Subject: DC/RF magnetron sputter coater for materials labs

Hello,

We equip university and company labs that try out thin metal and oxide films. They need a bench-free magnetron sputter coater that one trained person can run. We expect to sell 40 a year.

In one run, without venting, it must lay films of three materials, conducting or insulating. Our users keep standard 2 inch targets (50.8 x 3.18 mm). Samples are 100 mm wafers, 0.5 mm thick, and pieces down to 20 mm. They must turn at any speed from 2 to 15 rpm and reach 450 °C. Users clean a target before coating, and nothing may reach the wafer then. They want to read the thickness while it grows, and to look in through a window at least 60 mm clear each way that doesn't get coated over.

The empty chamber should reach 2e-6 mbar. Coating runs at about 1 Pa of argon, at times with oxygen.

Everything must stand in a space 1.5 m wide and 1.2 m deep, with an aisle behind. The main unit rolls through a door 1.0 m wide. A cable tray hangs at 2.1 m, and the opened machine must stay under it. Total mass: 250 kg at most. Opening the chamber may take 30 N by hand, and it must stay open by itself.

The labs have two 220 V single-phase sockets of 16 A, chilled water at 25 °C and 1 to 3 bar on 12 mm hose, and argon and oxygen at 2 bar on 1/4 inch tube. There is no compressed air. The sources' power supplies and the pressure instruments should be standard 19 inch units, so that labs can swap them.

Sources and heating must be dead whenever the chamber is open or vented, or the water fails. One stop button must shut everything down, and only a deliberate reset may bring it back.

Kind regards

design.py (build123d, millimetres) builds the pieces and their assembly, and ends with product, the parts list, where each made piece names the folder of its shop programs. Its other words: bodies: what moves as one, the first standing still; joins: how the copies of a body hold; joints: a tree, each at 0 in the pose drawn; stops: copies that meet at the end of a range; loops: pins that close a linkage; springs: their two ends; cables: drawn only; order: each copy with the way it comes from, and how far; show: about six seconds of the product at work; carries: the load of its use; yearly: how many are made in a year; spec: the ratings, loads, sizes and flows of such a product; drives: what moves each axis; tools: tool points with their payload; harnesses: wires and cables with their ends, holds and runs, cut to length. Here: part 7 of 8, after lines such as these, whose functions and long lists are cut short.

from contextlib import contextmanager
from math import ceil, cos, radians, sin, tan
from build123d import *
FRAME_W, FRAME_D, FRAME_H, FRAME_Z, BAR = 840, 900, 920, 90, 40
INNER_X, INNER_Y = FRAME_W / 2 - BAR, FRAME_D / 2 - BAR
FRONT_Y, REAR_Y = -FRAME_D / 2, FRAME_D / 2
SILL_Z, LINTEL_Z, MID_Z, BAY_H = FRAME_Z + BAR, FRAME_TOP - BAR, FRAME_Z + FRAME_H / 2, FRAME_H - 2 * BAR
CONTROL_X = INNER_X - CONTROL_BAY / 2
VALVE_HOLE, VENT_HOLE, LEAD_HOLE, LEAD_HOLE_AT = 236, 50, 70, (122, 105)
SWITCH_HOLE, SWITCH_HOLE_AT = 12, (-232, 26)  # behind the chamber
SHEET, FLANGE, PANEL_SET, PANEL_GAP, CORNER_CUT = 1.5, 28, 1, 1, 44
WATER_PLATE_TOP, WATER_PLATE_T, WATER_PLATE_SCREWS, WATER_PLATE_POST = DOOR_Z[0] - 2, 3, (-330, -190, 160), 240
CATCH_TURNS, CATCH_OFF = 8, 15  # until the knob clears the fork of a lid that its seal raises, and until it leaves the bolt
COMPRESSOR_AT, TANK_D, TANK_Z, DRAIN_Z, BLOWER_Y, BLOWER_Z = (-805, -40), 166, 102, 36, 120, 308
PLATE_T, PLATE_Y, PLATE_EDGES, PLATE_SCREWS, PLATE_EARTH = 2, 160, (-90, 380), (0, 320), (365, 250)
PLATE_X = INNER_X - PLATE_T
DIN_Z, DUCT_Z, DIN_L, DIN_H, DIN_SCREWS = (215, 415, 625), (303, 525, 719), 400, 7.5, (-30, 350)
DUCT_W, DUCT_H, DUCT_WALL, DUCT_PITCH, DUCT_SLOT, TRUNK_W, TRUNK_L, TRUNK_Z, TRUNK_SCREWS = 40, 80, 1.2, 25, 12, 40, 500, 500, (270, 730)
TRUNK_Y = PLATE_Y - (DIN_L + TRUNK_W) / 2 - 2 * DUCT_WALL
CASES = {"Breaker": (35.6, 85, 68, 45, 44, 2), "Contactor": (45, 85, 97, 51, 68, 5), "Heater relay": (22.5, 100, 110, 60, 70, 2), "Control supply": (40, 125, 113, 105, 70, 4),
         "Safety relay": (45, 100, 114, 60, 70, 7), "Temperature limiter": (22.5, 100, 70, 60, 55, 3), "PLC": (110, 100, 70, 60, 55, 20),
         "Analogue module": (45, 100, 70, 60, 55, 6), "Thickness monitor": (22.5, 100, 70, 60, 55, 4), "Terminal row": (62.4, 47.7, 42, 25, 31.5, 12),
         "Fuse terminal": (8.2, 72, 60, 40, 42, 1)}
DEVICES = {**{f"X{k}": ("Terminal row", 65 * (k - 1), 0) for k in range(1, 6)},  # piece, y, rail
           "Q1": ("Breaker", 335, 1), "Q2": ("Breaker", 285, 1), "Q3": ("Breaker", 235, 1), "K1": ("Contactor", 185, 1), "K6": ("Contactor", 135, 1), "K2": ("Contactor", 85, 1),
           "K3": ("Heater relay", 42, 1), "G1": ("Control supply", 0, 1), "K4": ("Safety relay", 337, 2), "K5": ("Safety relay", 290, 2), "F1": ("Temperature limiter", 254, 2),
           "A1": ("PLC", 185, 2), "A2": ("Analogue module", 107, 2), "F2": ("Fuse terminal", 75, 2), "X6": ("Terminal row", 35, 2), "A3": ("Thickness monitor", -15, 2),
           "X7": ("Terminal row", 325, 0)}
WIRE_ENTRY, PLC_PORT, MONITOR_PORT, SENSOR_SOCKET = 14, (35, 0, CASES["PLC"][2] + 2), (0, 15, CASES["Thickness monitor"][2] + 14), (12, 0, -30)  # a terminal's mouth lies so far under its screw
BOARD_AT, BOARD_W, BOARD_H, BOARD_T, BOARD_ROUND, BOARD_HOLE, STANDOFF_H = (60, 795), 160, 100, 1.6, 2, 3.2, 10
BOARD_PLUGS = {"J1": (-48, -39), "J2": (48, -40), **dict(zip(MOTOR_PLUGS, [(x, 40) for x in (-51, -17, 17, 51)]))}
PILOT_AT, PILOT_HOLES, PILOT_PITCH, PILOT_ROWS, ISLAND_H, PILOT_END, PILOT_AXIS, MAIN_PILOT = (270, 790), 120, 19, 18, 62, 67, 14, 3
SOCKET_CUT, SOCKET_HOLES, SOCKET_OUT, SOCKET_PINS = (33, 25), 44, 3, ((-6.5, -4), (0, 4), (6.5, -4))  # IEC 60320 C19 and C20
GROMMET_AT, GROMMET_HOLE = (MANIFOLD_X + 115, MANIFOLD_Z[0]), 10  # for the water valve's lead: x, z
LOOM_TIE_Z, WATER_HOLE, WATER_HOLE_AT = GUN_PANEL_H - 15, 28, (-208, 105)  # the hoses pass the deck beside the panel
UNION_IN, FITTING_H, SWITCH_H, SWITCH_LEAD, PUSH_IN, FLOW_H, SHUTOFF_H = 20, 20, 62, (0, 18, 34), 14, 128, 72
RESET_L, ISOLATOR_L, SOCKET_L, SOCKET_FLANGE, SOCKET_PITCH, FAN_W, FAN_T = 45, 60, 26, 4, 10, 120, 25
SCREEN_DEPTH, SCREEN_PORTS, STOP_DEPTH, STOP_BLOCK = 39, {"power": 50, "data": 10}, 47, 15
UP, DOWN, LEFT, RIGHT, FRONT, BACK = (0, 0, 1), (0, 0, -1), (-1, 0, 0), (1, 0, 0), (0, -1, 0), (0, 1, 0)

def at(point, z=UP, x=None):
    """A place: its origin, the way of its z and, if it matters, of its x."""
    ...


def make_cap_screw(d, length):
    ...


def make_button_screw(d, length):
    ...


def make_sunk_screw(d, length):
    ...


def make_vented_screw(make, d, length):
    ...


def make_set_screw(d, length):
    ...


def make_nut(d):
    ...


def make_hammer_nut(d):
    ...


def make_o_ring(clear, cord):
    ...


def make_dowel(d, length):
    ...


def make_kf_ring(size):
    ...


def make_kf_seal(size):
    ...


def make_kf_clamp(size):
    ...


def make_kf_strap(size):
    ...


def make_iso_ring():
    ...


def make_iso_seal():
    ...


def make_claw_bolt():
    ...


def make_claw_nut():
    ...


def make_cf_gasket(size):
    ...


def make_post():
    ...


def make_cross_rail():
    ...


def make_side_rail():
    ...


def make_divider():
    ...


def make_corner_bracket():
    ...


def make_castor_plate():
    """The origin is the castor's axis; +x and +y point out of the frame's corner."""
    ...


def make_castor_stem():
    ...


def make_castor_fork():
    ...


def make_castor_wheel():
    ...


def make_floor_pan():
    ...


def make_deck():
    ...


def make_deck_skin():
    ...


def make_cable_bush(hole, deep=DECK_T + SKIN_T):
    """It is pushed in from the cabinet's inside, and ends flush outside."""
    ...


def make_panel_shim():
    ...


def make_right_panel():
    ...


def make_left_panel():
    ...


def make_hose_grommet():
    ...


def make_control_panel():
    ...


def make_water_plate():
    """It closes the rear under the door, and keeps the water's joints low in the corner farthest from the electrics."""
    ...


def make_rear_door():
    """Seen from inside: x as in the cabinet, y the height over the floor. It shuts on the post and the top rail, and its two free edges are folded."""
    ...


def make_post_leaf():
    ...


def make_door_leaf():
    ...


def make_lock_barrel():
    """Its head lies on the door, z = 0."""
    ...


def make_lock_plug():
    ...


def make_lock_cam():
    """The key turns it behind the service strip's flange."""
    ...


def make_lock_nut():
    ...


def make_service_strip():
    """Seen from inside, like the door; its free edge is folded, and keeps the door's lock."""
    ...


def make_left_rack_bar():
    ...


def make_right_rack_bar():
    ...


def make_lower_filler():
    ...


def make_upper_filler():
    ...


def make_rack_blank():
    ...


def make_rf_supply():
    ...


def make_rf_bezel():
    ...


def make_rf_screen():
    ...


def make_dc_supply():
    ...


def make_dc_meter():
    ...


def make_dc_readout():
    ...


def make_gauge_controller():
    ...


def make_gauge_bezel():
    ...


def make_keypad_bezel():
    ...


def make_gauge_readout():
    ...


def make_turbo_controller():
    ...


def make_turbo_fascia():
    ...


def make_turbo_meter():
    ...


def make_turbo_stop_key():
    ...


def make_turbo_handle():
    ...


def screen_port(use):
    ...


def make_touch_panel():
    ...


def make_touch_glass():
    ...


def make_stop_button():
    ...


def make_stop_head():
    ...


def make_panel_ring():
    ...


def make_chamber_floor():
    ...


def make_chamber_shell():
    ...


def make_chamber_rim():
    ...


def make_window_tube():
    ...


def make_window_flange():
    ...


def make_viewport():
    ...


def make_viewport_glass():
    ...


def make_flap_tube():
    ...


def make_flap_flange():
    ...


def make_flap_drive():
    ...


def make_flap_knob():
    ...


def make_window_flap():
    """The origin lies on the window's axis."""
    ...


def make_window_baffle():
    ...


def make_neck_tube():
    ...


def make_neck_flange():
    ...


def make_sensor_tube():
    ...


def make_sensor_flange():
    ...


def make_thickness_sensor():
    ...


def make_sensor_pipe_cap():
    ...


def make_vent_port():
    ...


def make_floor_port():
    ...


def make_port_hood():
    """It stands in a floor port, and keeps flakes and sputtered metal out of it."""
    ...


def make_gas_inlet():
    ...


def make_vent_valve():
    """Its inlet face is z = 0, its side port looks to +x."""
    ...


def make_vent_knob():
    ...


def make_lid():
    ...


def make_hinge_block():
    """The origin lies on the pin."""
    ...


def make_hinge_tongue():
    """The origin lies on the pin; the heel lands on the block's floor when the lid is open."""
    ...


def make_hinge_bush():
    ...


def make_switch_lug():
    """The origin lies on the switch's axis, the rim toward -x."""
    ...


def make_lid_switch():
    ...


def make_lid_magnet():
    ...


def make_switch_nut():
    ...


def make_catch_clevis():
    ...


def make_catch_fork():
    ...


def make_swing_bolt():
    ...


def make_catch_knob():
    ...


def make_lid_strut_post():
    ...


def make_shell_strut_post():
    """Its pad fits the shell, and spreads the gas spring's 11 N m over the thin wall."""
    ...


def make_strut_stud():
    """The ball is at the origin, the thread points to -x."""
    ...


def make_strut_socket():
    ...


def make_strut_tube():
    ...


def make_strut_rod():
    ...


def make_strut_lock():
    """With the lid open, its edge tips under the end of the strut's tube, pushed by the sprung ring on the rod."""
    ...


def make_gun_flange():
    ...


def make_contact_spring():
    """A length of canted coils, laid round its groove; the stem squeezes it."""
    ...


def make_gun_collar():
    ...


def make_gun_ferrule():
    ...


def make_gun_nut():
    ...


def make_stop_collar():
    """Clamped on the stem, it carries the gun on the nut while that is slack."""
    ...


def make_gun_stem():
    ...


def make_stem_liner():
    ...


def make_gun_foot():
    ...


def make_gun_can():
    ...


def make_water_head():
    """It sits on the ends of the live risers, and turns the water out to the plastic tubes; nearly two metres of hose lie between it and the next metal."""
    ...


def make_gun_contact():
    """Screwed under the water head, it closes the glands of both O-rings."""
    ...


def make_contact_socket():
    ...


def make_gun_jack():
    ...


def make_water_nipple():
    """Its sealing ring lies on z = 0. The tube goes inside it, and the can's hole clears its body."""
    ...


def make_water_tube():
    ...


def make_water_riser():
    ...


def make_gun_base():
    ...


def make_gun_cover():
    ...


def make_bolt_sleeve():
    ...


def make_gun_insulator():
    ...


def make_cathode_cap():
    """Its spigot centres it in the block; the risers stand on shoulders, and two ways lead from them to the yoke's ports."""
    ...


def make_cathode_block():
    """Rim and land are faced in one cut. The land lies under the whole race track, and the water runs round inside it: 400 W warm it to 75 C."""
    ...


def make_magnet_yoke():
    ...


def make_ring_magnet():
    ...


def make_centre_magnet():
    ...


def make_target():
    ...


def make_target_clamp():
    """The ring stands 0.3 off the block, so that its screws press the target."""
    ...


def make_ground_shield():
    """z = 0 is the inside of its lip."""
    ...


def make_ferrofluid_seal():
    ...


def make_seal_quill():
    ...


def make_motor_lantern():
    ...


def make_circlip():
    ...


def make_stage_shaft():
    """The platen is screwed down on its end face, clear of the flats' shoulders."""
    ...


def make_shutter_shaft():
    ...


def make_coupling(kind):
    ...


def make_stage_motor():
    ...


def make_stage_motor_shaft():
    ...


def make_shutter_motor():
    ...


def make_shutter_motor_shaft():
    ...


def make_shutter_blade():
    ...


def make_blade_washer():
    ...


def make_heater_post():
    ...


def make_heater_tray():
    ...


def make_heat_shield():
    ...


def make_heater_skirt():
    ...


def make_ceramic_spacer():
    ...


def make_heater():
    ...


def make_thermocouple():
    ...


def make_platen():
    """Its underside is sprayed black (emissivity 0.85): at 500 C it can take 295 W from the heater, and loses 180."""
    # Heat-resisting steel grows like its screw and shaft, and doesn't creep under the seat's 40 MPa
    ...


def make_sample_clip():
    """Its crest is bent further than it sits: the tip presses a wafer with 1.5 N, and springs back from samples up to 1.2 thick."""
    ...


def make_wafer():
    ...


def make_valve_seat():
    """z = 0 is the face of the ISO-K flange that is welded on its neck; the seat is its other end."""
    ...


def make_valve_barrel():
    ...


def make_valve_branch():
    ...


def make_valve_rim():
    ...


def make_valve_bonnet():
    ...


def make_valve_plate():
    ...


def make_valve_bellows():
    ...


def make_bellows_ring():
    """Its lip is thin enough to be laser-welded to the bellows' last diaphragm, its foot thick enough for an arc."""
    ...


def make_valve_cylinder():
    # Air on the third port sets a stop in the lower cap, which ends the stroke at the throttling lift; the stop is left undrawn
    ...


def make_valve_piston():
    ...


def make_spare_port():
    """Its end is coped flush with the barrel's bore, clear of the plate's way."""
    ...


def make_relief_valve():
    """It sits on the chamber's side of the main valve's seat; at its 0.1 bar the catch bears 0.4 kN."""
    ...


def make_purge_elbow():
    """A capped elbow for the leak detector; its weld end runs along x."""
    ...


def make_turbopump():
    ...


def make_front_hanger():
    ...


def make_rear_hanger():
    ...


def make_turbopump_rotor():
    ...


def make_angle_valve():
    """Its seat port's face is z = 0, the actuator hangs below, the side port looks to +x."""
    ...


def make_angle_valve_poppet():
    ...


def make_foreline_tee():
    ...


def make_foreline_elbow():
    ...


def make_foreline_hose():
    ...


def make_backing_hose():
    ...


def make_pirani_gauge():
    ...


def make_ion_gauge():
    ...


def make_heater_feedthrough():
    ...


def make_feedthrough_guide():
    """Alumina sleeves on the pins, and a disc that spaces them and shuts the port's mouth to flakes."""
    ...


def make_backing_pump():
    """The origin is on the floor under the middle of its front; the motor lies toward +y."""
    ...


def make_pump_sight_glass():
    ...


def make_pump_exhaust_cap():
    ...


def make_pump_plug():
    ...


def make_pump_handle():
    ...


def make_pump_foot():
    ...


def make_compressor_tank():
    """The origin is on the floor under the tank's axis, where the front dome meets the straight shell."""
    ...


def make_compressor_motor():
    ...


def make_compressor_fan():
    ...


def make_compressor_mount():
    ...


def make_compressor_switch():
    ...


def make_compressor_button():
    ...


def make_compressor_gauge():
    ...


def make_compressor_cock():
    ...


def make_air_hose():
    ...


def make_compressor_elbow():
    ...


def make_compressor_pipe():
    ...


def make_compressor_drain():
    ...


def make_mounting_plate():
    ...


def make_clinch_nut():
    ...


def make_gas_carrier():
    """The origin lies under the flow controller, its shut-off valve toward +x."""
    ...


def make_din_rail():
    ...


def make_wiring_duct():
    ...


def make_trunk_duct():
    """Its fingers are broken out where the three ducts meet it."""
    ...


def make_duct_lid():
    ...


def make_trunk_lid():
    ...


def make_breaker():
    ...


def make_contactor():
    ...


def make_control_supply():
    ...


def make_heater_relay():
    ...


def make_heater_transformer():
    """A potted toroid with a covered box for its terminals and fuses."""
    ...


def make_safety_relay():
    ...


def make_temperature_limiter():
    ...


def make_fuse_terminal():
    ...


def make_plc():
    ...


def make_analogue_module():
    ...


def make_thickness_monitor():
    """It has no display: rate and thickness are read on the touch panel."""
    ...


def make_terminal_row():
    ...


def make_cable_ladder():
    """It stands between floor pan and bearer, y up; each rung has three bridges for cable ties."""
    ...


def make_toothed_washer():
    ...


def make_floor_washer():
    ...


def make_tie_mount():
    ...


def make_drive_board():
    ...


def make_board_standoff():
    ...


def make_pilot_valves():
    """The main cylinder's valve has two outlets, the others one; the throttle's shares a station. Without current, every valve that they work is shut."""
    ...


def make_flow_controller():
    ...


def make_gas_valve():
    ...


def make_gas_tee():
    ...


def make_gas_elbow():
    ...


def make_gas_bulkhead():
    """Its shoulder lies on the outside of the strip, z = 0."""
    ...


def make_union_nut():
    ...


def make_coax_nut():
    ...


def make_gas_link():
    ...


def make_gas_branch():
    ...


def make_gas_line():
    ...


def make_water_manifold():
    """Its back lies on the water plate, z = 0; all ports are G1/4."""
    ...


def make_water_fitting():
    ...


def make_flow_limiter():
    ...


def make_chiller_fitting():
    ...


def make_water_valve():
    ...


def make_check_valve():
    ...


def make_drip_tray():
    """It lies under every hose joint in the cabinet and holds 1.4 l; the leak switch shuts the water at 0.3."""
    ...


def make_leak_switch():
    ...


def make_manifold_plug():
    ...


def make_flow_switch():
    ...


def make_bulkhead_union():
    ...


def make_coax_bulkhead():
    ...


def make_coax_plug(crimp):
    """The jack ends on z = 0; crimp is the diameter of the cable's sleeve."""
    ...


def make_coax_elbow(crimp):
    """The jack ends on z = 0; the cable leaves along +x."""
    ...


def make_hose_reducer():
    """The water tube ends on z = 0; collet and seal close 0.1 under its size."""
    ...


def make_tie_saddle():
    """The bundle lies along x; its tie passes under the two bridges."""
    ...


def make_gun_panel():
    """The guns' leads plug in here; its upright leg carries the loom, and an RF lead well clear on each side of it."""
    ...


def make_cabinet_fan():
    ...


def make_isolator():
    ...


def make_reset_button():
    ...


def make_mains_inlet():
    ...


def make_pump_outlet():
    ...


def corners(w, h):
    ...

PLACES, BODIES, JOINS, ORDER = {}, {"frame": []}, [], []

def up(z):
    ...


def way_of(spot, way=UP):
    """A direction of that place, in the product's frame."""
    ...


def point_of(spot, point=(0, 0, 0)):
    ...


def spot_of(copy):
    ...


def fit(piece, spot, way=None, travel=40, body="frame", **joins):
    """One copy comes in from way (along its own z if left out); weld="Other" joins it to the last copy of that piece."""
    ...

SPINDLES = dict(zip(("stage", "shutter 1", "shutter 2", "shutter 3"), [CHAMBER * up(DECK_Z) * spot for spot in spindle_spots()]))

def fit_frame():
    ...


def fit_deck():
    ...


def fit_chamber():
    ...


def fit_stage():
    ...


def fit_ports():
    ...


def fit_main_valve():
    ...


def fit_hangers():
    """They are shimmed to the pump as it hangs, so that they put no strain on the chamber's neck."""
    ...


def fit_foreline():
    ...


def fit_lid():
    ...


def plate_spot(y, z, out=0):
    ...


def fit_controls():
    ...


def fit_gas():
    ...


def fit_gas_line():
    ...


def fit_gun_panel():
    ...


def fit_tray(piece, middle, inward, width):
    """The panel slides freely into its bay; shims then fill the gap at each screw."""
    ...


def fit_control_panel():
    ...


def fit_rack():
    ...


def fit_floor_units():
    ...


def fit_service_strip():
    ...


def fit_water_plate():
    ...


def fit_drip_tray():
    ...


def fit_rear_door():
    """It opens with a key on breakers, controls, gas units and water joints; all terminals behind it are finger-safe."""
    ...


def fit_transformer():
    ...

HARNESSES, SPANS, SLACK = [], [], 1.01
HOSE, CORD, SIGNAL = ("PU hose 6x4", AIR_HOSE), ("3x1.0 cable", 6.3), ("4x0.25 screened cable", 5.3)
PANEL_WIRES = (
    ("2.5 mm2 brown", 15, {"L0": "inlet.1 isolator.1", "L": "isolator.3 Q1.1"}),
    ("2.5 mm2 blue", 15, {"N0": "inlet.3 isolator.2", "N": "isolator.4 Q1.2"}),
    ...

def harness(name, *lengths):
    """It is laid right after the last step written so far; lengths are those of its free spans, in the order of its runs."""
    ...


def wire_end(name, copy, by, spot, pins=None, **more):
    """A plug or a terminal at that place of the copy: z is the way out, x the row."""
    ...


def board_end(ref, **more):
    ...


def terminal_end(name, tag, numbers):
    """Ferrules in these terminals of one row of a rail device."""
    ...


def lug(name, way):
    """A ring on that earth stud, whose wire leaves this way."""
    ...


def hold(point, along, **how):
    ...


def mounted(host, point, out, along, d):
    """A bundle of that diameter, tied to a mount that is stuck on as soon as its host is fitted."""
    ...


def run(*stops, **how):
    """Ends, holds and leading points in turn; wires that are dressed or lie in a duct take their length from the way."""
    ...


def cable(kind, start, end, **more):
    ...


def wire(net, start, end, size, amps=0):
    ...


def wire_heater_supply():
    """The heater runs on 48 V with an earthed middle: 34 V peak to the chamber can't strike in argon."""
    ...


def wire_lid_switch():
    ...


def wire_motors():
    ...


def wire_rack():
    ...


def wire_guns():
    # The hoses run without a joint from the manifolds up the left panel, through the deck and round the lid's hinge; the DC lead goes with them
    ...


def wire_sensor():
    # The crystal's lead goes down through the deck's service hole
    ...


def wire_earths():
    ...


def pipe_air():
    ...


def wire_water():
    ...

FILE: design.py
def wire_panel():
    """Single wires in the ducts, with branches to the service strip and the control panel."""
    deep, slot = PLATE_X - DUCT_H / 2 + 15, PLATE_X - DUCT_H / 2
    with harness("Panel", 46, 155, 215, 70, 155, 140, 165, 135, 80, 120, 235, 240, 55, 85, 150):
        used = {}
        for size, amps, nets in PANEL_WIRES:
            for net, chain in [(net, chain.split()) for net, chains in nets.items() for chain in chains.split(";")]:
                pins = []
                for tag, number in [pin.split(".") for pin in chain]:
                    top = tag in DEVICES and int(number) <= CASES[DEVICES[tag][0]][-1]
                    pins.append(f"{tag}{'bt'[top] if tag in DEVICES else ''}.{number}")
                    used.setdefault((tag, top), set()).add(int(number))
                for start, end in zip(pins, pins[1:]):
                    wire(net, start, end, size, amps)
        branches = [{} for _ in DUCT_Z]  # of each duct: the slot's y, and the ends above and below it
        nearest = lambda y: PLATE_Y + DUCT_PITCH * round((y - PLATE_Y) / DUCT_PITCH)
        for (tag, top), numbers in used.items():
            if tag in DEVICES:
                _, y, rail = DEVICES[tag]
                branches[rail - 1 + top].setdefault(nearest(y), []).append((terminal_end(tag + "bt"[top], tag, sorted(numbers)), -1 if top else 1))
        for ref in ("J1", "J2"):
            branches[-1].setdefault(nearest(BOARD_AT[0] - BOARD_PLUGS[ref][0]), []).append((board_end(ref), 1))
        upper = hold((PLATE_X - 110, 235, 770), LEFT)
        branches[-1][235] = [(upper, 1)]
        run(upper, wire_end("pilots", "Pilot valves-1", "D-sub 9", at((PILOT_END - 7, 0, ISLAND_H - PUSH_IN), UP, BACK), keyed="length"), cover="braid")
        for k in (1, 2):
            run(upper, wire_end(f"gas{k}", f"Flow controller-{k}", "D-sub 9", up(FLOW_H), keyed="length"), cover="braid")
        joints, tails = [hold((deep, TRUNK_Y - 5, z), UP) for z in DUCT_Z[1:]], []
        run(*joints, **{"in": "Trunk duct-1"})
        for k, (z, slots) in enumerate(zip(DUCT_Z, branches)):
            forks = {y: hold((deep, y, z), BACK) for y in sorted(slots)}
            if not k:
                run(joints[0], (deep, TRUNK_Y, z), forks[min(forks)], **{"in": "Trunk duct-1"})
            else:
                run(joints[k - 1], (deep, TRUNK_Y + 12, z), forks[min(forks)], dressed=True)
            run(*forks.values(), **{"in": f"Wiring duct-{k + 1}"})
            tails.append(forks[max(forks)])
            for y, ends in slots.items():
                for end, side in ends:
                    run(forks[y], (slot, y, z + side * DUCT_W / 2), end, dressed=True)
        spades = {pin: ((pin - 2) * SOCKET_PITCH, 0, 0) for pin in (1, 2, 3)}
        rear = [mounted("Service strip-1", (340, REAR_Y, z), FRONT, UP, 12) for z in (520, 420)]
        run(tails[0], lug("plate", UP))
        run(tails[1], (340, 425, 560), *rear, cover="ties")
        run(rear[0], wire_end("isolator", "Isolator-1", "ferrule", at((0, 0, -ISOLATOR_L), DOWN), dict(enumerate([(*spot, 0) for spot in corners(8, 8)], 1))), cover="ties")
        run(rear[0], (335, 430, 490), (305, 380, 465), wire_end("inlet", "Mains inlet-1", "spade 6.3", up(SOCKET_L), spades))
        run(rear[1], wire_end("outlet", "Pump outlet-1", "spade 6.3", up(SOCKET_L), spades))
        run(rear[1], lug("strip", DOWN))
        run(tails[2], wire_end("fan", "Cabinet fan-1", "lead", at((FAN_W / 2, 0, FAN_T / 2), RIGHT)), cover="twisted")
        front = mounted("Control panel-1", (CONTROL_X + 80, FRONT_Y + PANEL_SET + SHEET, 740), BACK, LEFT, 8)
        run(joints[-1], (deep, TRUNK_Y - 5, 770), mounted("Right panel-1", (FRAME_W / 2 - PANEL_SET - SHEET, -230, 780), LEFT, FRONT, 8), (360, -370, 750), front, cover="spiral")
        run(front, wire_end("screen", "Touch panel-1", "pluggable 5.08 2", screen_port("power")))
        run(front, wire_end("stop", "Stop button-1", "ferrule", at((STOP_BLOCK / 2, 0, 12 - STOP_DEPTH), RIGHT, UP), pitch=5))
        run(rear[0], wire_end("reset", "Reset button-1", "ferrule", at((STOP_BLOCK / 2, 0, 12 - RESET_L), RIGHT, UP), pitch=5))
    with harness("Screen data", 510, 285):
        run(wire_end("plc", "PLC-1", "RJ45", Pos(PLC_PORT)), (250, -60, 660), mounted("Right panel-1", (FRAME_W / 2 - PANEL_SET - SHEET, -230, 700), LEFT, FRONT, 5.5),
            wire_end("screen", "Touch panel-1", "RJ45", screen_port("data")))
        cable(("Cat6", 5.5), "plc", "screen")
    for k, z in enumerate(DUCT_Z, 1):
        JOINS.append([fit("Duct lid", plate_spot(PLATE_Y, z, DUCT_H), travel=150), f"Wiring duct-{k}", "snap"])
    fit("Trunk lid", spot_of("Trunk duct-1") * up(DUCT_H), travel=150, snap="Trunk duct")


def wire_cords():
    """The backing pump plugs into the cabinet, the compressor into the wall."""
    with harness("Pump cord", 1510):
        run(wire_end("pump", "Backing pump-1", "lead", at((0, 370, 185), BACK)), (-600, 270, 70), (-450, 480, 5), (100, 500, 5), (260, 500, 150),
            wire_end("outlet", "Pump outlet-1", "C19", at((0, 0, -SOCKET_OUT), DOWN), exit=DOWN))
        cable(("3x1.5 cable", 7.1), "pump", "outlet", amps=1.5)
    with harness("Compressor cord", 415):
        run(wire_end("motor", "Compressor motor-1", "lead", at((40, BLOWER_Y + 240, BLOWER_Z), BACK)), "wall")
        HARNESSES[-1]["ends"]["wall"] = {"by": "open", "at": [COMPRESSOR_AT[0] + 130, REAR_Y + 50, CORD[1] / 2], "out": FRONT}
        cable(CORD, "motor", "wall", amps=2.8)


# ======== The order of assembly

fit_frame()
fit_transformer()
fit_controls()
fit_gas()
fit_deck()
fit_gun_panel()
fit_chamber()
fit_main_valve()
fit_hangers()
fit_foreline()
fit_stage()
fit_ports()
fit_lid()
fit_gas_line()
fit_tray("Right panel", (FRAME_W / 2, 0, MID_Z), LEFT, 2 * INNER_Y)
fit_control_panel()
fit_service_strip()
wire_earths()  # the panel is wired while the rack's bay, the left side and the rear are open
wire_panel()
wire_motors()
wire_heater_supply()
wire_sensor()
wire_lid_switch()
fit_tray("Left panel", (-FRAME_W / 2, 0, MID_Z), RIGHT, 2 * INNER_Y)
fit_floor_units()
fit_rack()
fit_drip_tray()
fit_water_plate()
wire_rack()
pipe_air()
wire_water()
wire_guns()
wire_cords()
fit_rear_door()


def copies(piece, shape):
    return [spot * shape for spot in PLACES[piece]]


if __name__ == "__main__":
    assembly = Compound(children=[
        *copies("Post", make_post()),  # Post
        *copies("Cross rail", make_cross_rail()),  # Cross rail
        *copies("Side rail", make_side_rail()),  # Side rail
        *copies("Divider", make_divider()),  # Divider
        *copies("Hammer nut M6", make_hammer_nut(6)),  # Hammer nut M6
        *copies("Corner bracket", make_corner_bracket()),  # Corner bracket
        *copies("Cap screw M6x16", make_cap_screw(6, 16)),  # Cap screw M6x16
        *copies("Hammer nut M5", make_hammer_nut(5)),  # Hammer nut M5
        *copies("Cable ladder", make_cable_ladder()),  # Cable ladder
        *copies("Button screw M5x12", make_button_screw(5, 12)),  # Button screw M5x12
        *copies("Floor pan", make_floor_pan()),  # Floor pan
        *copies("Button screw M5x10", make_button_screw(5, 10)),  # Button screw M5x10
        *copies("Nut M5", make_nut(5)),  # Nut M5
        *copies("Set screw M5x25", make_set_screw(5, 25)),  # Set screw M5x25
        *copies("Toothed washer", make_toothed_washer()),  # Toothed washer
        *copies("Castor plate", make_castor_plate()),  # Castor plate
        *copies("Sunk screw M6x20", make_sunk_screw(6, 20)),  # Sunk screw M6x20
        *copies("Sunk screw M8x25", make_sunk_screw(8, 25)),  # Sunk screw M8x25
        *copies("Castor stem", make_castor_stem()),  # Castor stem
        *copies("Castor fork", make_castor_fork()),  # Castor fork
        *copies("Castor wheel", make_castor_wheel()),  # Castor wheel
        *copies("Left rack bar", make_left_rack_bar()),  # Left rack bar
        *copies("Cap screw M5x20", make_cap_screw(5, 20)),  # Cap screw M5x20
        *copies("Right rack bar", make_right_rack_bar()),  # Right rack bar
        *copies("Heater transformer", make_heater_transformer()),  # Heater transformer
        *copies("Mounting plate", make_mounting_plate()),  # Mounting plate
        *copies("Clinch nut", make_clinch_nut()),  # Clinch nut
        *copies("Wiring duct", make_wiring_duct()),  # Wiring duct
        *copies("Trunk duct", make_trunk_duct()),  # Trunk duct
        *copies("DIN rail", make_din_rail()),  # DIN rail
        *copies("Button screw M4x8", make_button_screw(4, 8)),  # Button screw M4x8
        *copies("Nut M4", make_nut(4)),  # Nut M4
        *copies("Terminal row", make_terminal_row()),  # Terminal row
        *copies("Breaker", make_breaker()),  # Breaker
        *copies("Contactor", make_contactor()),  # Contactor
        *copies("Heater relay", make_heater_relay()),  # Heater relay
        *copies("Control supply", make_control_supply()),  # Control supply
        *copies("Safety relay", make_safety_relay()),  # Safety relay
        *copies("Temperature limiter", make_temperature_limiter()),  # Temperature limiter
        *copies("Fuse terminal", make_fuse_terminal()),  # Fuse terminal
        *copies("PLC", make_plc()),  # PLC
        *copies("Thickness monitor", make_thickness_monitor()),  # Thickness monitor
        *copies("Analogue module", make_analogue_module()),  # Analogue module
        *copies("Button screw M5x16", make_button_screw(5, 16)),  # Button screw M5x16
        *copies("Board standoff", make_board_standoff()),  # Board standoff
        *copies("Button screw M3x6", make_button_screw(3, 6)),  # Button screw M3x6
        *copies("Drive board", make_drive_board()),  # Drive board
        *copies("Pilot valves", make_pilot_valves()),  # Pilot valves
        *copies("Cap screw M4x30", make_cap_screw(4, 30)),  # Cap screw M4x30
        *copies("Flow controller", make_flow_controller()),  # Flow controller
        *copies("Gas link", make_gas_link()),  # Gas link
        *copies("Gas valve", make_gas_valve()),  # Gas valve
        *copies("Gas carrier", make_gas_carrier()),  # Gas carrier
        *copies("Sunk screw M4x8", make_sunk_screw(4, 8)),  # Sunk screw M4x8
        *copies("Gas tee", make_gas_tee()),  # Gas tee
        *copies("Gas branch", make_gas_branch()),  # Gas branch
        *copies("Gun panel", make_gun_panel()),  # Gun panel
        *copies("Coax nut", make_coax_nut()),  # Coax nut
        *copies("Coax bulkhead", make_coax_bulkhead()),  # Coax bulkhead
        *copies("Union nut", make_union_nut()),  # Union nut
        *copies("Bulkhead union", make_bulkhead_union()),  # Bulkhead union
        *copies("Deck", make_deck()),  # Deck
        *copies("Sunk screw M6x16", make_sunk_screw(6, 16)),  # Sunk screw M6x16
        *copies("Sunk screw M8x20", make_sunk_screw(8, 20)),  # Sunk screw M8x20
        *copies("Deck skin", make_deck_skin()),  # Deck skin
        *copies("Deck bush", make_cable_bush(LEAD_HOLE)),  # Deck bush
        *copies("Hose bush", make_cable_bush(WATER_HOLE)),  # Hose bush
        *copies("Lead bush", make_cable_bush(SWITCH_HOLE)),  # Lead bush
        *copies("Chamber floor", make_chamber_floor()),  # Chamber floor
        *copies("Floor port", make_floor_port()),  # Floor port
        *copies("Gas inlet", make_gas_inlet()),  # Gas inlet
        *copies("Chamber shell", make_chamber_shell()),  # Chamber shell
        *copies("Chamber rim", make_chamber_rim()),  # Chamber rim
        *copies("Window tube", make_window_tube()),  # Window tube
        *copies("Flap tube", make_flap_tube()),  # Flap tube
        *copies("Flap flange", make_flap_flange()),  # Flap flange
        *copies("Window baffle", make_window_baffle()),  # Window baffle
        *copies("Window flange", make_window_flange()),  # Window flange
        *copies("Neck tube", make_neck_tube()),  # Neck tube
        *copies("Neck flange", make_neck_flange()),  # Neck flange
        *copies("Sensor tube", make_sensor_tube()),  # Sensor tube
        *copies("Sensor flange", make_sensor_flange()),  # Sensor flange
        *copies("Vent port", make_vent_port()),  # Vent port
        *copies("Shell strut post", make_shell_strut_post()),  # Shell strut post
        *copies("Hinge block", make_hinge_block()),  # Hinge block
        *copies("Catch clevis", make_catch_clevis()),  # Catch clevis
        *copies("Switch lug", make_switch_lug()),  # Switch lug
        *copies("Floor washer", make_floor_washer()),  # Floor washer
        *copies("Cap screw M8x16", make_cap_screw(8, 16)),  # Cap screw M8x16
        *copies("Cap screw M8x18", make_cap_screw(8, 18)),  # Cap screw M8x18
        *copies("ISO ring", make_iso_ring()),  # ISO ring
        *copies("ISO seal", make_iso_seal()),  # ISO seal
        *copies("Valve seat", make_valve_seat()),  # Valve seat
        *copies("Valve barrel", make_valve_barrel()),  # Valve barrel
        *copies("Valve branch", make_valve_branch()),  # Valve branch
        *copies("Spare port", make_spare_port()),  # Spare port
        *copies("Purge elbow", make_purge_elbow()),  # Purge elbow
        *copies("Valve rim", make_valve_rim()),  # Valve rim
        *copies("O ring 175x3", make_o_ring(175, 3)),  # O ring 175x3
        *copies("Valve bonnet", make_valve_bonnet()),  # Valve bonnet
        *copies("Bellows ring", make_bellows_ring()),  # Bellows ring
        *copies("Valve bellows", make_valve_bellows()),  # Valve bellows
        *copies("Valve plate", make_valve_plate()),  # Valve plate
        *copies("Valve cylinder", make_valve_cylinder()),  # Valve cylinder
        *copies("Valve piston", make_valve_piston()),  # Valve piston
        *copies("Cap screw M8x160", make_cap_screw(8, 160)),  # Cap screw M8x160
        *copies("O ring 154x4", make_o_ring(154, 4)),  # O ring 154x4

        *copies("Cap screw M4x14", make_cap_screw(4, 14)),  # Cap screw M4x14
        *copies("KF ring 40", make_kf_ring(40)),  # KF ring 40
        *copies("KF seal 40", make_kf_seal(40)),  # KF seal 40
        *copies("Relief valve", make_relief_valve()),  # Relief valve
        *copies("KF clamp 40", make_kf_clamp(40)),  # KF clamp 40
        *copies("KF strap 40", make_kf_strap(40)),  # KF strap 40
        *copies("Claw nut", make_claw_nut()),  # Claw nut
        *copies("Claw bolt", make_claw_bolt()),  # Claw bolt
        *copies("Turbopump", make_turbopump()),  # Turbopump
        *copies("Turbopump rotor", make_turbopump_rotor()),  # Turbopump rotor
        *copies("Front hanger", make_front_hanger()),  # Front hanger
        *copies("Button screw M6x20", make_button_screw(6, 20)),  # Button screw M6x20
        *copies("Nut M6", make_nut(6)),  # Nut M6
        *copies("Rear hanger", make_rear_hanger()),  # Rear hanger
        *copies("Cap screw M6x14", make_cap_screw(6, 14)),  # Cap screw M6x14
        *copies("Pump shim", make_floor_washer()),  # Pump shim
        *copies("KF ring 25", make_kf_ring(25)),  # KF ring 25
        *copies("KF seal 25", make_kf_seal(25)),  # KF seal 25
        *copies("Ion gauge", make_ion_gauge()),  # Ion gauge
        *copies("KF clamp 25", make_kf_clamp(25)),  # KF clamp 25
        *copies("KF strap 25", make_kf_strap(25)),  # KF strap 25
        *copies("Pirani gauge", make_pirani_gauge()),  # Pirani gauge
        *copies("Heater feedthrough", make_heater_feedthrough()),  # Heater feedthrough
        *copies("Feedthrough guide", make_feedthrough_guide()),  # Feedthrough guide
        *copies("Angle valve", make_angle_valve()),  # Angle valve
        *copies("Angle valve poppet", make_angle_valve_poppet()),  # Angle valve poppet
        *copies("Foreline elbow", make_foreline_elbow()),  # Foreline elbow
        *copies("Foreline tee", make_foreline_tee()),  # Foreline tee
        *copies("Foreline hose", make_foreline_hose()),  # Foreline hose
        *copies("Ferrofluid seal", make_ferrofluid_seal()),  # Ferrofluid seal
        *copies("Seal quill", make_seal_quill()),  # Seal quill
        *copies("O ring 24x2.5", make_o_ring(24, 2.5)),  # O ring 24x2.5
        *copies("Stage shaft", make_stage_shaft()),  # Stage shaft
        *copies("Circlip", make_circlip()),  # Circlip
        *copies("Stage coupling", make_coupling("Stage")),  # Stage coupling
        *copies("Shutter coupling", make_coupling("Shutter")),  # Shutter coupling
        *copies("Motor lantern", make_motor_lantern()),  # Motor lantern
        *copies("Stage motor", make_stage_motor()),  # Stage motor
        *copies("Stage motor shaft", make_stage_motor_shaft()),  # Stage motor shaft
        *copies("Cap screw M3x30", make_cap_screw(3, 30)),  # Cap screw M3x30
        *copies("Set screw M3x6", make_set_screw(3, 6)),  # Set screw M3x6
        *copies("Cap screw M5x55", make_cap_screw(5, 55)),  # Cap screw M5x55
        *copies("Shutter shaft", make_shutter_shaft()),  # Shutter shaft
        *copies("Shutter motor", make_shutter_motor()),  # Shutter motor
        *copies("Shutter motor shaft", make_shutter_motor_shaft()),  # Shutter motor shaft
        *copies("Cap screw M3x20", make_cap_screw(3, 20)),  # Cap screw M3x20
        *copies("Port hood", make_port_hood()),  # Port hood
        *copies("Heater post", make_heater_post()),  # Heater post
        *copies("Heater tray", make_heater_tray()),  # Heater tray
        *copies("Heater skirt", make_heater_skirt()),  # Heater skirt
        *copies("Ceramic spacer", make_ceramic_spacer()),  # Ceramic spacer
        *copies("Heat shield", make_heat_shield()),  # Heat shield
        *copies("Heater", make_heater()),  # Heater
        *copies("Thermocouple", make_thermocouple()),  # Thermocouple
        *copies("Vented cap screw M4x45", make_vented_screw(make_cap_screw, 4, 45)),  # Vented cap screw M4x45
        *copies("Platen", make_platen()),  # Platen
        *copies("Silvered vented sunk screw M4x12", make_vented_screw(make_sunk_screw, 4, 12)),  # Silvered vented sunk screw M4x12
        *copies("Wafer", make_wafer()),  # Wafer
        *copies("Sample clip", make_sample_clip()),  # Sample clip
        *copies("Silvered button screw M3x6", make_button_screw(3, 6)),  # Silvered button screw M3x6
        *copies("Shutter blade", make_shutter_blade()),  # Shutter blade
        *copies("Blade washer", make_blade_washer()),  # Blade washer
        *copies("Vented cap screw M4x10", make_vented_screw(make_cap_screw, 4, 10)),  # Vented cap screw M4x10
        *copies("CF gasket 16", make_cf_gasket(16)),  # CF gasket 16
        *copies("Flap drive", make_flap_drive()),  # Flap drive
        *copies("Flap knob", make_flap_knob()),  # Flap knob
        *copies("Window flap", make_window_flap()),  # Window flap
        *copies("CF gasket 100", make_cf_gasket(100)),  # CF gasket 100
        *copies("Viewport", make_viewport()),  # Viewport
        *copies("Viewport glass", make_viewport_glass()),  # Viewport glass
        *copies("Nut M8", make_nut(8)),  # Nut M8
        *copies("Set screw M8x45", make_set_screw(8, 45)),  # Set screw M8x45
        *copies("CF gasket 40", make_cf_gasket(40)),  # CF gasket 40
        *copies("Thickness sensor", make_thickness_sensor()),  # Thickness sensor
        *copies("Sensor pipe cap", make_sensor_pipe_cap()),  # Sensor pipe cap
        *copies("Cap screw M6x25", make_cap_screw(6, 25)),  # Cap screw M6x25
        *copies("KF ring 16", make_kf_ring(16)),  # KF ring 16
        *copies("KF seal 16", make_kf_seal(16)),  # KF seal 16
        *copies("Vent valve", make_vent_valve()),  # Vent valve
        *copies("Vent knob", make_vent_knob()),  # Vent knob
        *copies("KF clamp 16", make_kf_clamp(16)),  # KF clamp 16
        *copies("KF strap 16", make_kf_strap(16)),  # KF strap 16
        *copies("Switch nut", make_switch_nut()),  # Switch nut
        *copies("Lid switch", make_lid_switch()),  # Lid switch
        *copies("O ring 315x5", make_o_ring(315, 5)),  # O ring 315x5
        *copies("Swing bolt", make_swing_bolt()),  # Swing bolt
        *copies("Dowel 8x22", make_dowel(8, 22)),  # Dowel 8x22
        *copies("Lid", make_lid()),  # Lid
        *copies("Hinge tongue", make_hinge_tongue()),  # Hinge tongue
        *copies("Catch fork", make_catch_fork()),  # Catch fork
        *copies("Lid magnet", make_lid_magnet()),  # Lid magnet
        *copies("Hinge bush", make_hinge_bush()),  # Hinge bush
        *copies("Lid strut post", make_lid_strut_post()),  # Lid strut post
        *copies("Gun flange", make_gun_flange()),  # Gun flange
        *copies("Gun collar", make_gun_collar()),  # Gun collar
        *copies("Contact spring", make_contact_spring()),  # Contact spring
        *copies("O ring 54x3", make_o_ring(54, 3)),  # O ring 54x3
        *copies("Cap screw M6x12", make_cap_screw(6, 12)),  # Cap screw M6x12
        *copies("Cathode block", make_cathode_block()),  # Cathode block
        *copies("Cathode cap", make_cathode_cap()),  # Cathode cap
        *copies("Water riser", make_water_riser()),  # Water riser
        *copies("Gun insulator", make_gun_insulator()),  # Gun insulator
        *copies("Gun base", make_gun_base()),  # Gun base
        *copies("Gun stem", make_gun_stem()),  # Gun stem
        *copies("Bolt sleeve", make_bolt_sleeve()),  # Bolt sleeve
        *copies("Vented cap screw M4x25", make_vented_screw(make_cap_screw, 4, 25)),  # Vented cap screw M4x25
        *copies("Gun cover", make_gun_cover()),  # Gun cover
        *copies("Vented button screw M3x6", make_vented_screw(make_button_screw, 3, 6)),  # Vented button screw M3x6
        *copies("Stem liner", make_stem_liner()),  # Stem liner
        *copies("O ring 19x2.5", make_o_ring(19, 2.5)),  # O ring 19x2.5
        *copies("Gun ferrule", make_gun_ferrule()),  # Gun ferrule
        *copies("Gun nut", make_gun_nut()),  # Gun nut
        *copies("Stop collar", make_stop_collar()),  # Stop collar
        *copies("Gun foot", make_gun_foot()),  # Gun foot
        *copies("Set screw M4x8", make_set_screw(4, 8)),  # Set screw M4x8
        *copies("Gun contact", make_gun_contact()),  # Gun contact
        *copies("Contact socket", make_contact_socket()),  # Contact socket
        *copies("O ring 4x1.5", make_o_ring(4, 1.5)),  # O ring 4x1.5
        *copies("Water head", make_water_head()),  # Water head
        *copies("Cap screw M3x12", make_cap_screw(3, 12)),  # Cap screw M3x12
        *copies("Gun can", make_gun_can()),  # Gun can
        *copies("Gun jack", make_gun_jack()),  # Gun jack
        *copies("Water nipple", make_water_nipple()),  # Water nipple
        *copies("Water tube", make_water_tube()),  # Water tube
        *copies("Magnet yoke", make_magnet_yoke()),  # Magnet yoke
        *copies("Centre magnet", make_centre_magnet()),  # Centre magnet
        *copies("Ring magnet", make_ring_magnet()),  # Ring magnet
        *copies("Target", make_target()),  # Target
        *copies("Target clamp", make_target_clamp()),  # Target clamp
        *copies("Vented sunk screw M3x10", make_vented_screw(make_sunk_screw, 3, 10)),  # Vented sunk screw M3x10
        *copies("Ground shield", make_ground_shield()),  # Ground shield
        *copies("Dowel 12x90", make_dowel(12, 90)),  # Dowel 12x90
        *copies("Set screw M5x8", make_set_screw(5, 8)),  # Set screw M5x8
        *copies("Strut stud", make_strut_stud()),  # Strut stud
        *copies("Strut socket", make_strut_socket()),  # Strut socket
        *copies("Strut tube", make_strut_tube()),  # Strut tube
        *copies("Strut rod", make_strut_rod()),  # Strut rod
        *copies("Strut lock", make_strut_lock()),  # Strut lock
        *copies("Catch knob", make_catch_knob()),  # Catch knob
        *copies("Gas elbow", make_gas_elbow()),  # Gas elbow
        *copies("Gas line", make_gas_line()),  # Gas line
        *copies("Right panel", make_right_panel()),  # Right panel
        *copies("Panel shim", make_panel_shim()),  # Panel shim
        *copies("Control panel", make_control_panel()),  # Control panel
        *copies("Touch panel", make_touch_panel()),  # Touch panel
        *copies("Touch glass", make_touch_glass()),  # Touch glass
        *copies("Stop button", make_stop_button()),  # Stop button
        *copies("Stop head", make_stop_head()),  # Stop head
        *copies("Panel ring", make_panel_ring()),  # Panel ring
        *copies("Left panel", make_left_panel()),  # Left panel
        *copies("Hose grommet", make_hose_grommet()),  # Hose grommet
        *copies("Backing pump", make_backing_pump()),  # Backing pump
        *copies("Pump sight glass", make_pump_sight_glass()),  # Pump sight glass
        *copies("Pump exhaust cap", make_pump_exhaust_cap()),  # Pump exhaust cap
        *copies("Pump plug", make_pump_plug()),  # Pump plug
        *copies("Pump handle", make_pump_handle()),  # Pump handle
        *copies("Pump foot", make_pump_foot()),  # Pump foot
        *copies("Backing hose", make_backing_hose()),  # Backing hose
        *copies("Compressor tank", make_compressor_tank()),  # Compressor tank
        *copies("Compressor motor", make_compressor_motor()),  # Compressor motor
        *copies("Compressor pipe", make_compressor_pipe()),  # Compressor pipe
        *copies("Compressor drain", make_compressor_drain()),  # Compressor drain
        *copies("Compressor fan", make_compressor_fan()),  # Compressor fan
        *copies("Compressor mount", make_compressor_mount()),  # Compressor mount
        *copies("Compressor switch", make_compressor_switch()),  # Compressor switch
        *copies("Compressor button", make_compressor_button()),  # Compressor button
        *copies("Compressor gauge", make_compressor_gauge()),  # Compressor gauge
        *copies("Compressor cock", make_compressor_cock()),  # Compressor cock
        *copies("Compressor elbow", make_compressor_elbow()),  # Compressor elbow
        *copies("Air hose", make_air_hose()),  # Air hose
        *copies("Lower filler", make_lower_filler()),  # Lower filler
        *copies("Button screw M3x8", make_button_screw(3, 8)),  # Button screw M3x8
        *copies("Turbo controller", make_turbo_controller()),  # Turbo controller
        *copies("Turbo fascia", make_turbo_fascia()),  # Turbo fascia
        *copies("Turbo meter", make_turbo_meter()),  # Turbo meter
        *copies("Turbo stop key", make_turbo_stop_key()),  # Turbo stop key
        *copies("Turbo handle", make_turbo_handle()),  # Turbo handle
        *copies("Gauge controller", make_gauge_controller()),  # Gauge controller
        *copies("Gauge bezel", make_gauge_bezel()),  # Gauge bezel
        *copies("Keypad bezel", make_keypad_bezel()),  # Keypad bezel
        *copies("Gauge readout", make_gauge_readout()),  # Gauge readout
        *copies("DC supply", make_dc_supply()),  # DC supply
        *copies("DC meter", make_dc_meter()),  # DC meter
        *copies("DC readout", make_dc_readout()),  # DC readout
        *copies("RF supply", make_rf_supply()),  # RF supply
        *copies("RF bezel", make_rf_bezel()),  # RF bezel
        *copies("RF screen", make_rf_screen()),  # RF screen
        *copies("Rack blank", make_rack_blank()),  # Rack blank
        *copies("Upper filler", make_upper_filler()),  # Upper filler
        *copies("Drip tray", make_drip_tray()),  # Drip tray
        *copies("Leak switch", make_leak_switch()),  # Leak switch
        *copies("Service strip", make_service_strip()),  # Service strip
        *copies("Cabinet fan", make_cabinet_fan()),  # Cabinet fan
        *copies("Button screw M4x10", make_button_screw(4, 10)),  # Button screw M4x10
        *copies("Button screw M4x30", make_button_screw(4, 30)),  # Button screw M4x30
        *copies("Button screw M3x10", make_button_screw(3, 10)),  # Button screw M3x10
        *copies("Nut M3", make_nut(3)),  # Nut M3
        *copies("Isolator", make_isolator()),  # Isolator
        *copies("Reset button", make_reset_button()),  # Reset button
        *copies("Gas bulkhead", make_gas_bulkhead()),  # Gas bulkhead
        *copies("Mains inlet", make_mains_inlet()),  # Mains inlet
        *copies("Pump outlet", make_pump_outlet()),  # Pump outlet
        *copies("Water plate", make_water_plate()),  # Water plate
        *copies("Lead grommet", make_cable_bush(GROMMET_HOLE, WATER_PLATE_T)),  # Lead grommet
        *copies("Water manifold", make_water_manifold()),  # Water manifold
        *copies("Manifold plug", make_manifold_plug()),  # Manifold plug
        *copies("Water valve", make_water_valve()),  # Water valve
        *copies("Chiller fitting", make_chiller_fitting()),  # Chiller fitting
        *copies("Water fitting", make_water_fitting()),  # Water fitting
        *copies("Flow limiter", make_flow_limiter()),  # Flow limiter
        *copies("Check valve", make_check_valve()),  # Check valve
        *copies("Flow switch", make_flow_switch()),  # Flow switch
        *copies("Tie mount", make_tie_mount()),  # Tie mount
        *copies("Duct lid", make_duct_lid()),  # Duct lid
        *copies("Trunk lid", make_trunk_lid()),  # Trunk lid
        *copies("Coax plug", make_coax_plug(8)),  # Coax plug
        *copies("Feeder plug", make_coax_plug(12.5)),  # Feeder plug
        *copies("Tie saddle", make_tie_saddle()),  # Tie saddle
        *copies("Coax elbow", make_coax_elbow(8)),  # Coax elbow
        *copies("Hose reducer", make_hose_reducer()),  # Hose reducer
        *copies("Feeder elbow", make_coax_elbow(12.5)),  # Feeder elbow
        *copies("Rear door", make_rear_door()),  # Rear door
        *copies("Lock nut", make_lock_nut()),  # Lock nut
        *copies("Lock barrel", make_lock_barrel()),  # Lock barrel
        *copies("Lock plug", make_lock_plug()),  # Lock plug
        *copies("Lock cam", make_lock_cam()),  # Lock cam
        *copies("Door leaf", make_door_leaf()),  # Door leaf
        *copies("Post leaf", make_post_leaf()),  # Post leaf
        *copies("Sunk screw M5x12", make_sunk_screw(5, 12)),  # Sunk screw M5x12
        *copies("Sunk screw M5x16", make_sunk_screw(5, 16)),  # Sunk screw M5x16
    ])


def joint(name, kind, on, spot, axis=UP, moves=None, **more):
    return {"name": name, "type": kind, "on": on, "moves": moves or name, "at": point_of(spot), "axis": way_of(spot, axis), **more}


def mate(copy, standard, face):
    return [copy, standard, point_of(face), way_of(face)]


SHUTTERS = list(SPINDLES)[1:]
SLACKENED = {"catch knob": 360 * CATCH_TURNS}
UNLATCHED = {**SLACKENED, "catch": 90}

product = {
    "name": "DC/RF magnetron sputter coater",
    "yearly": 40,
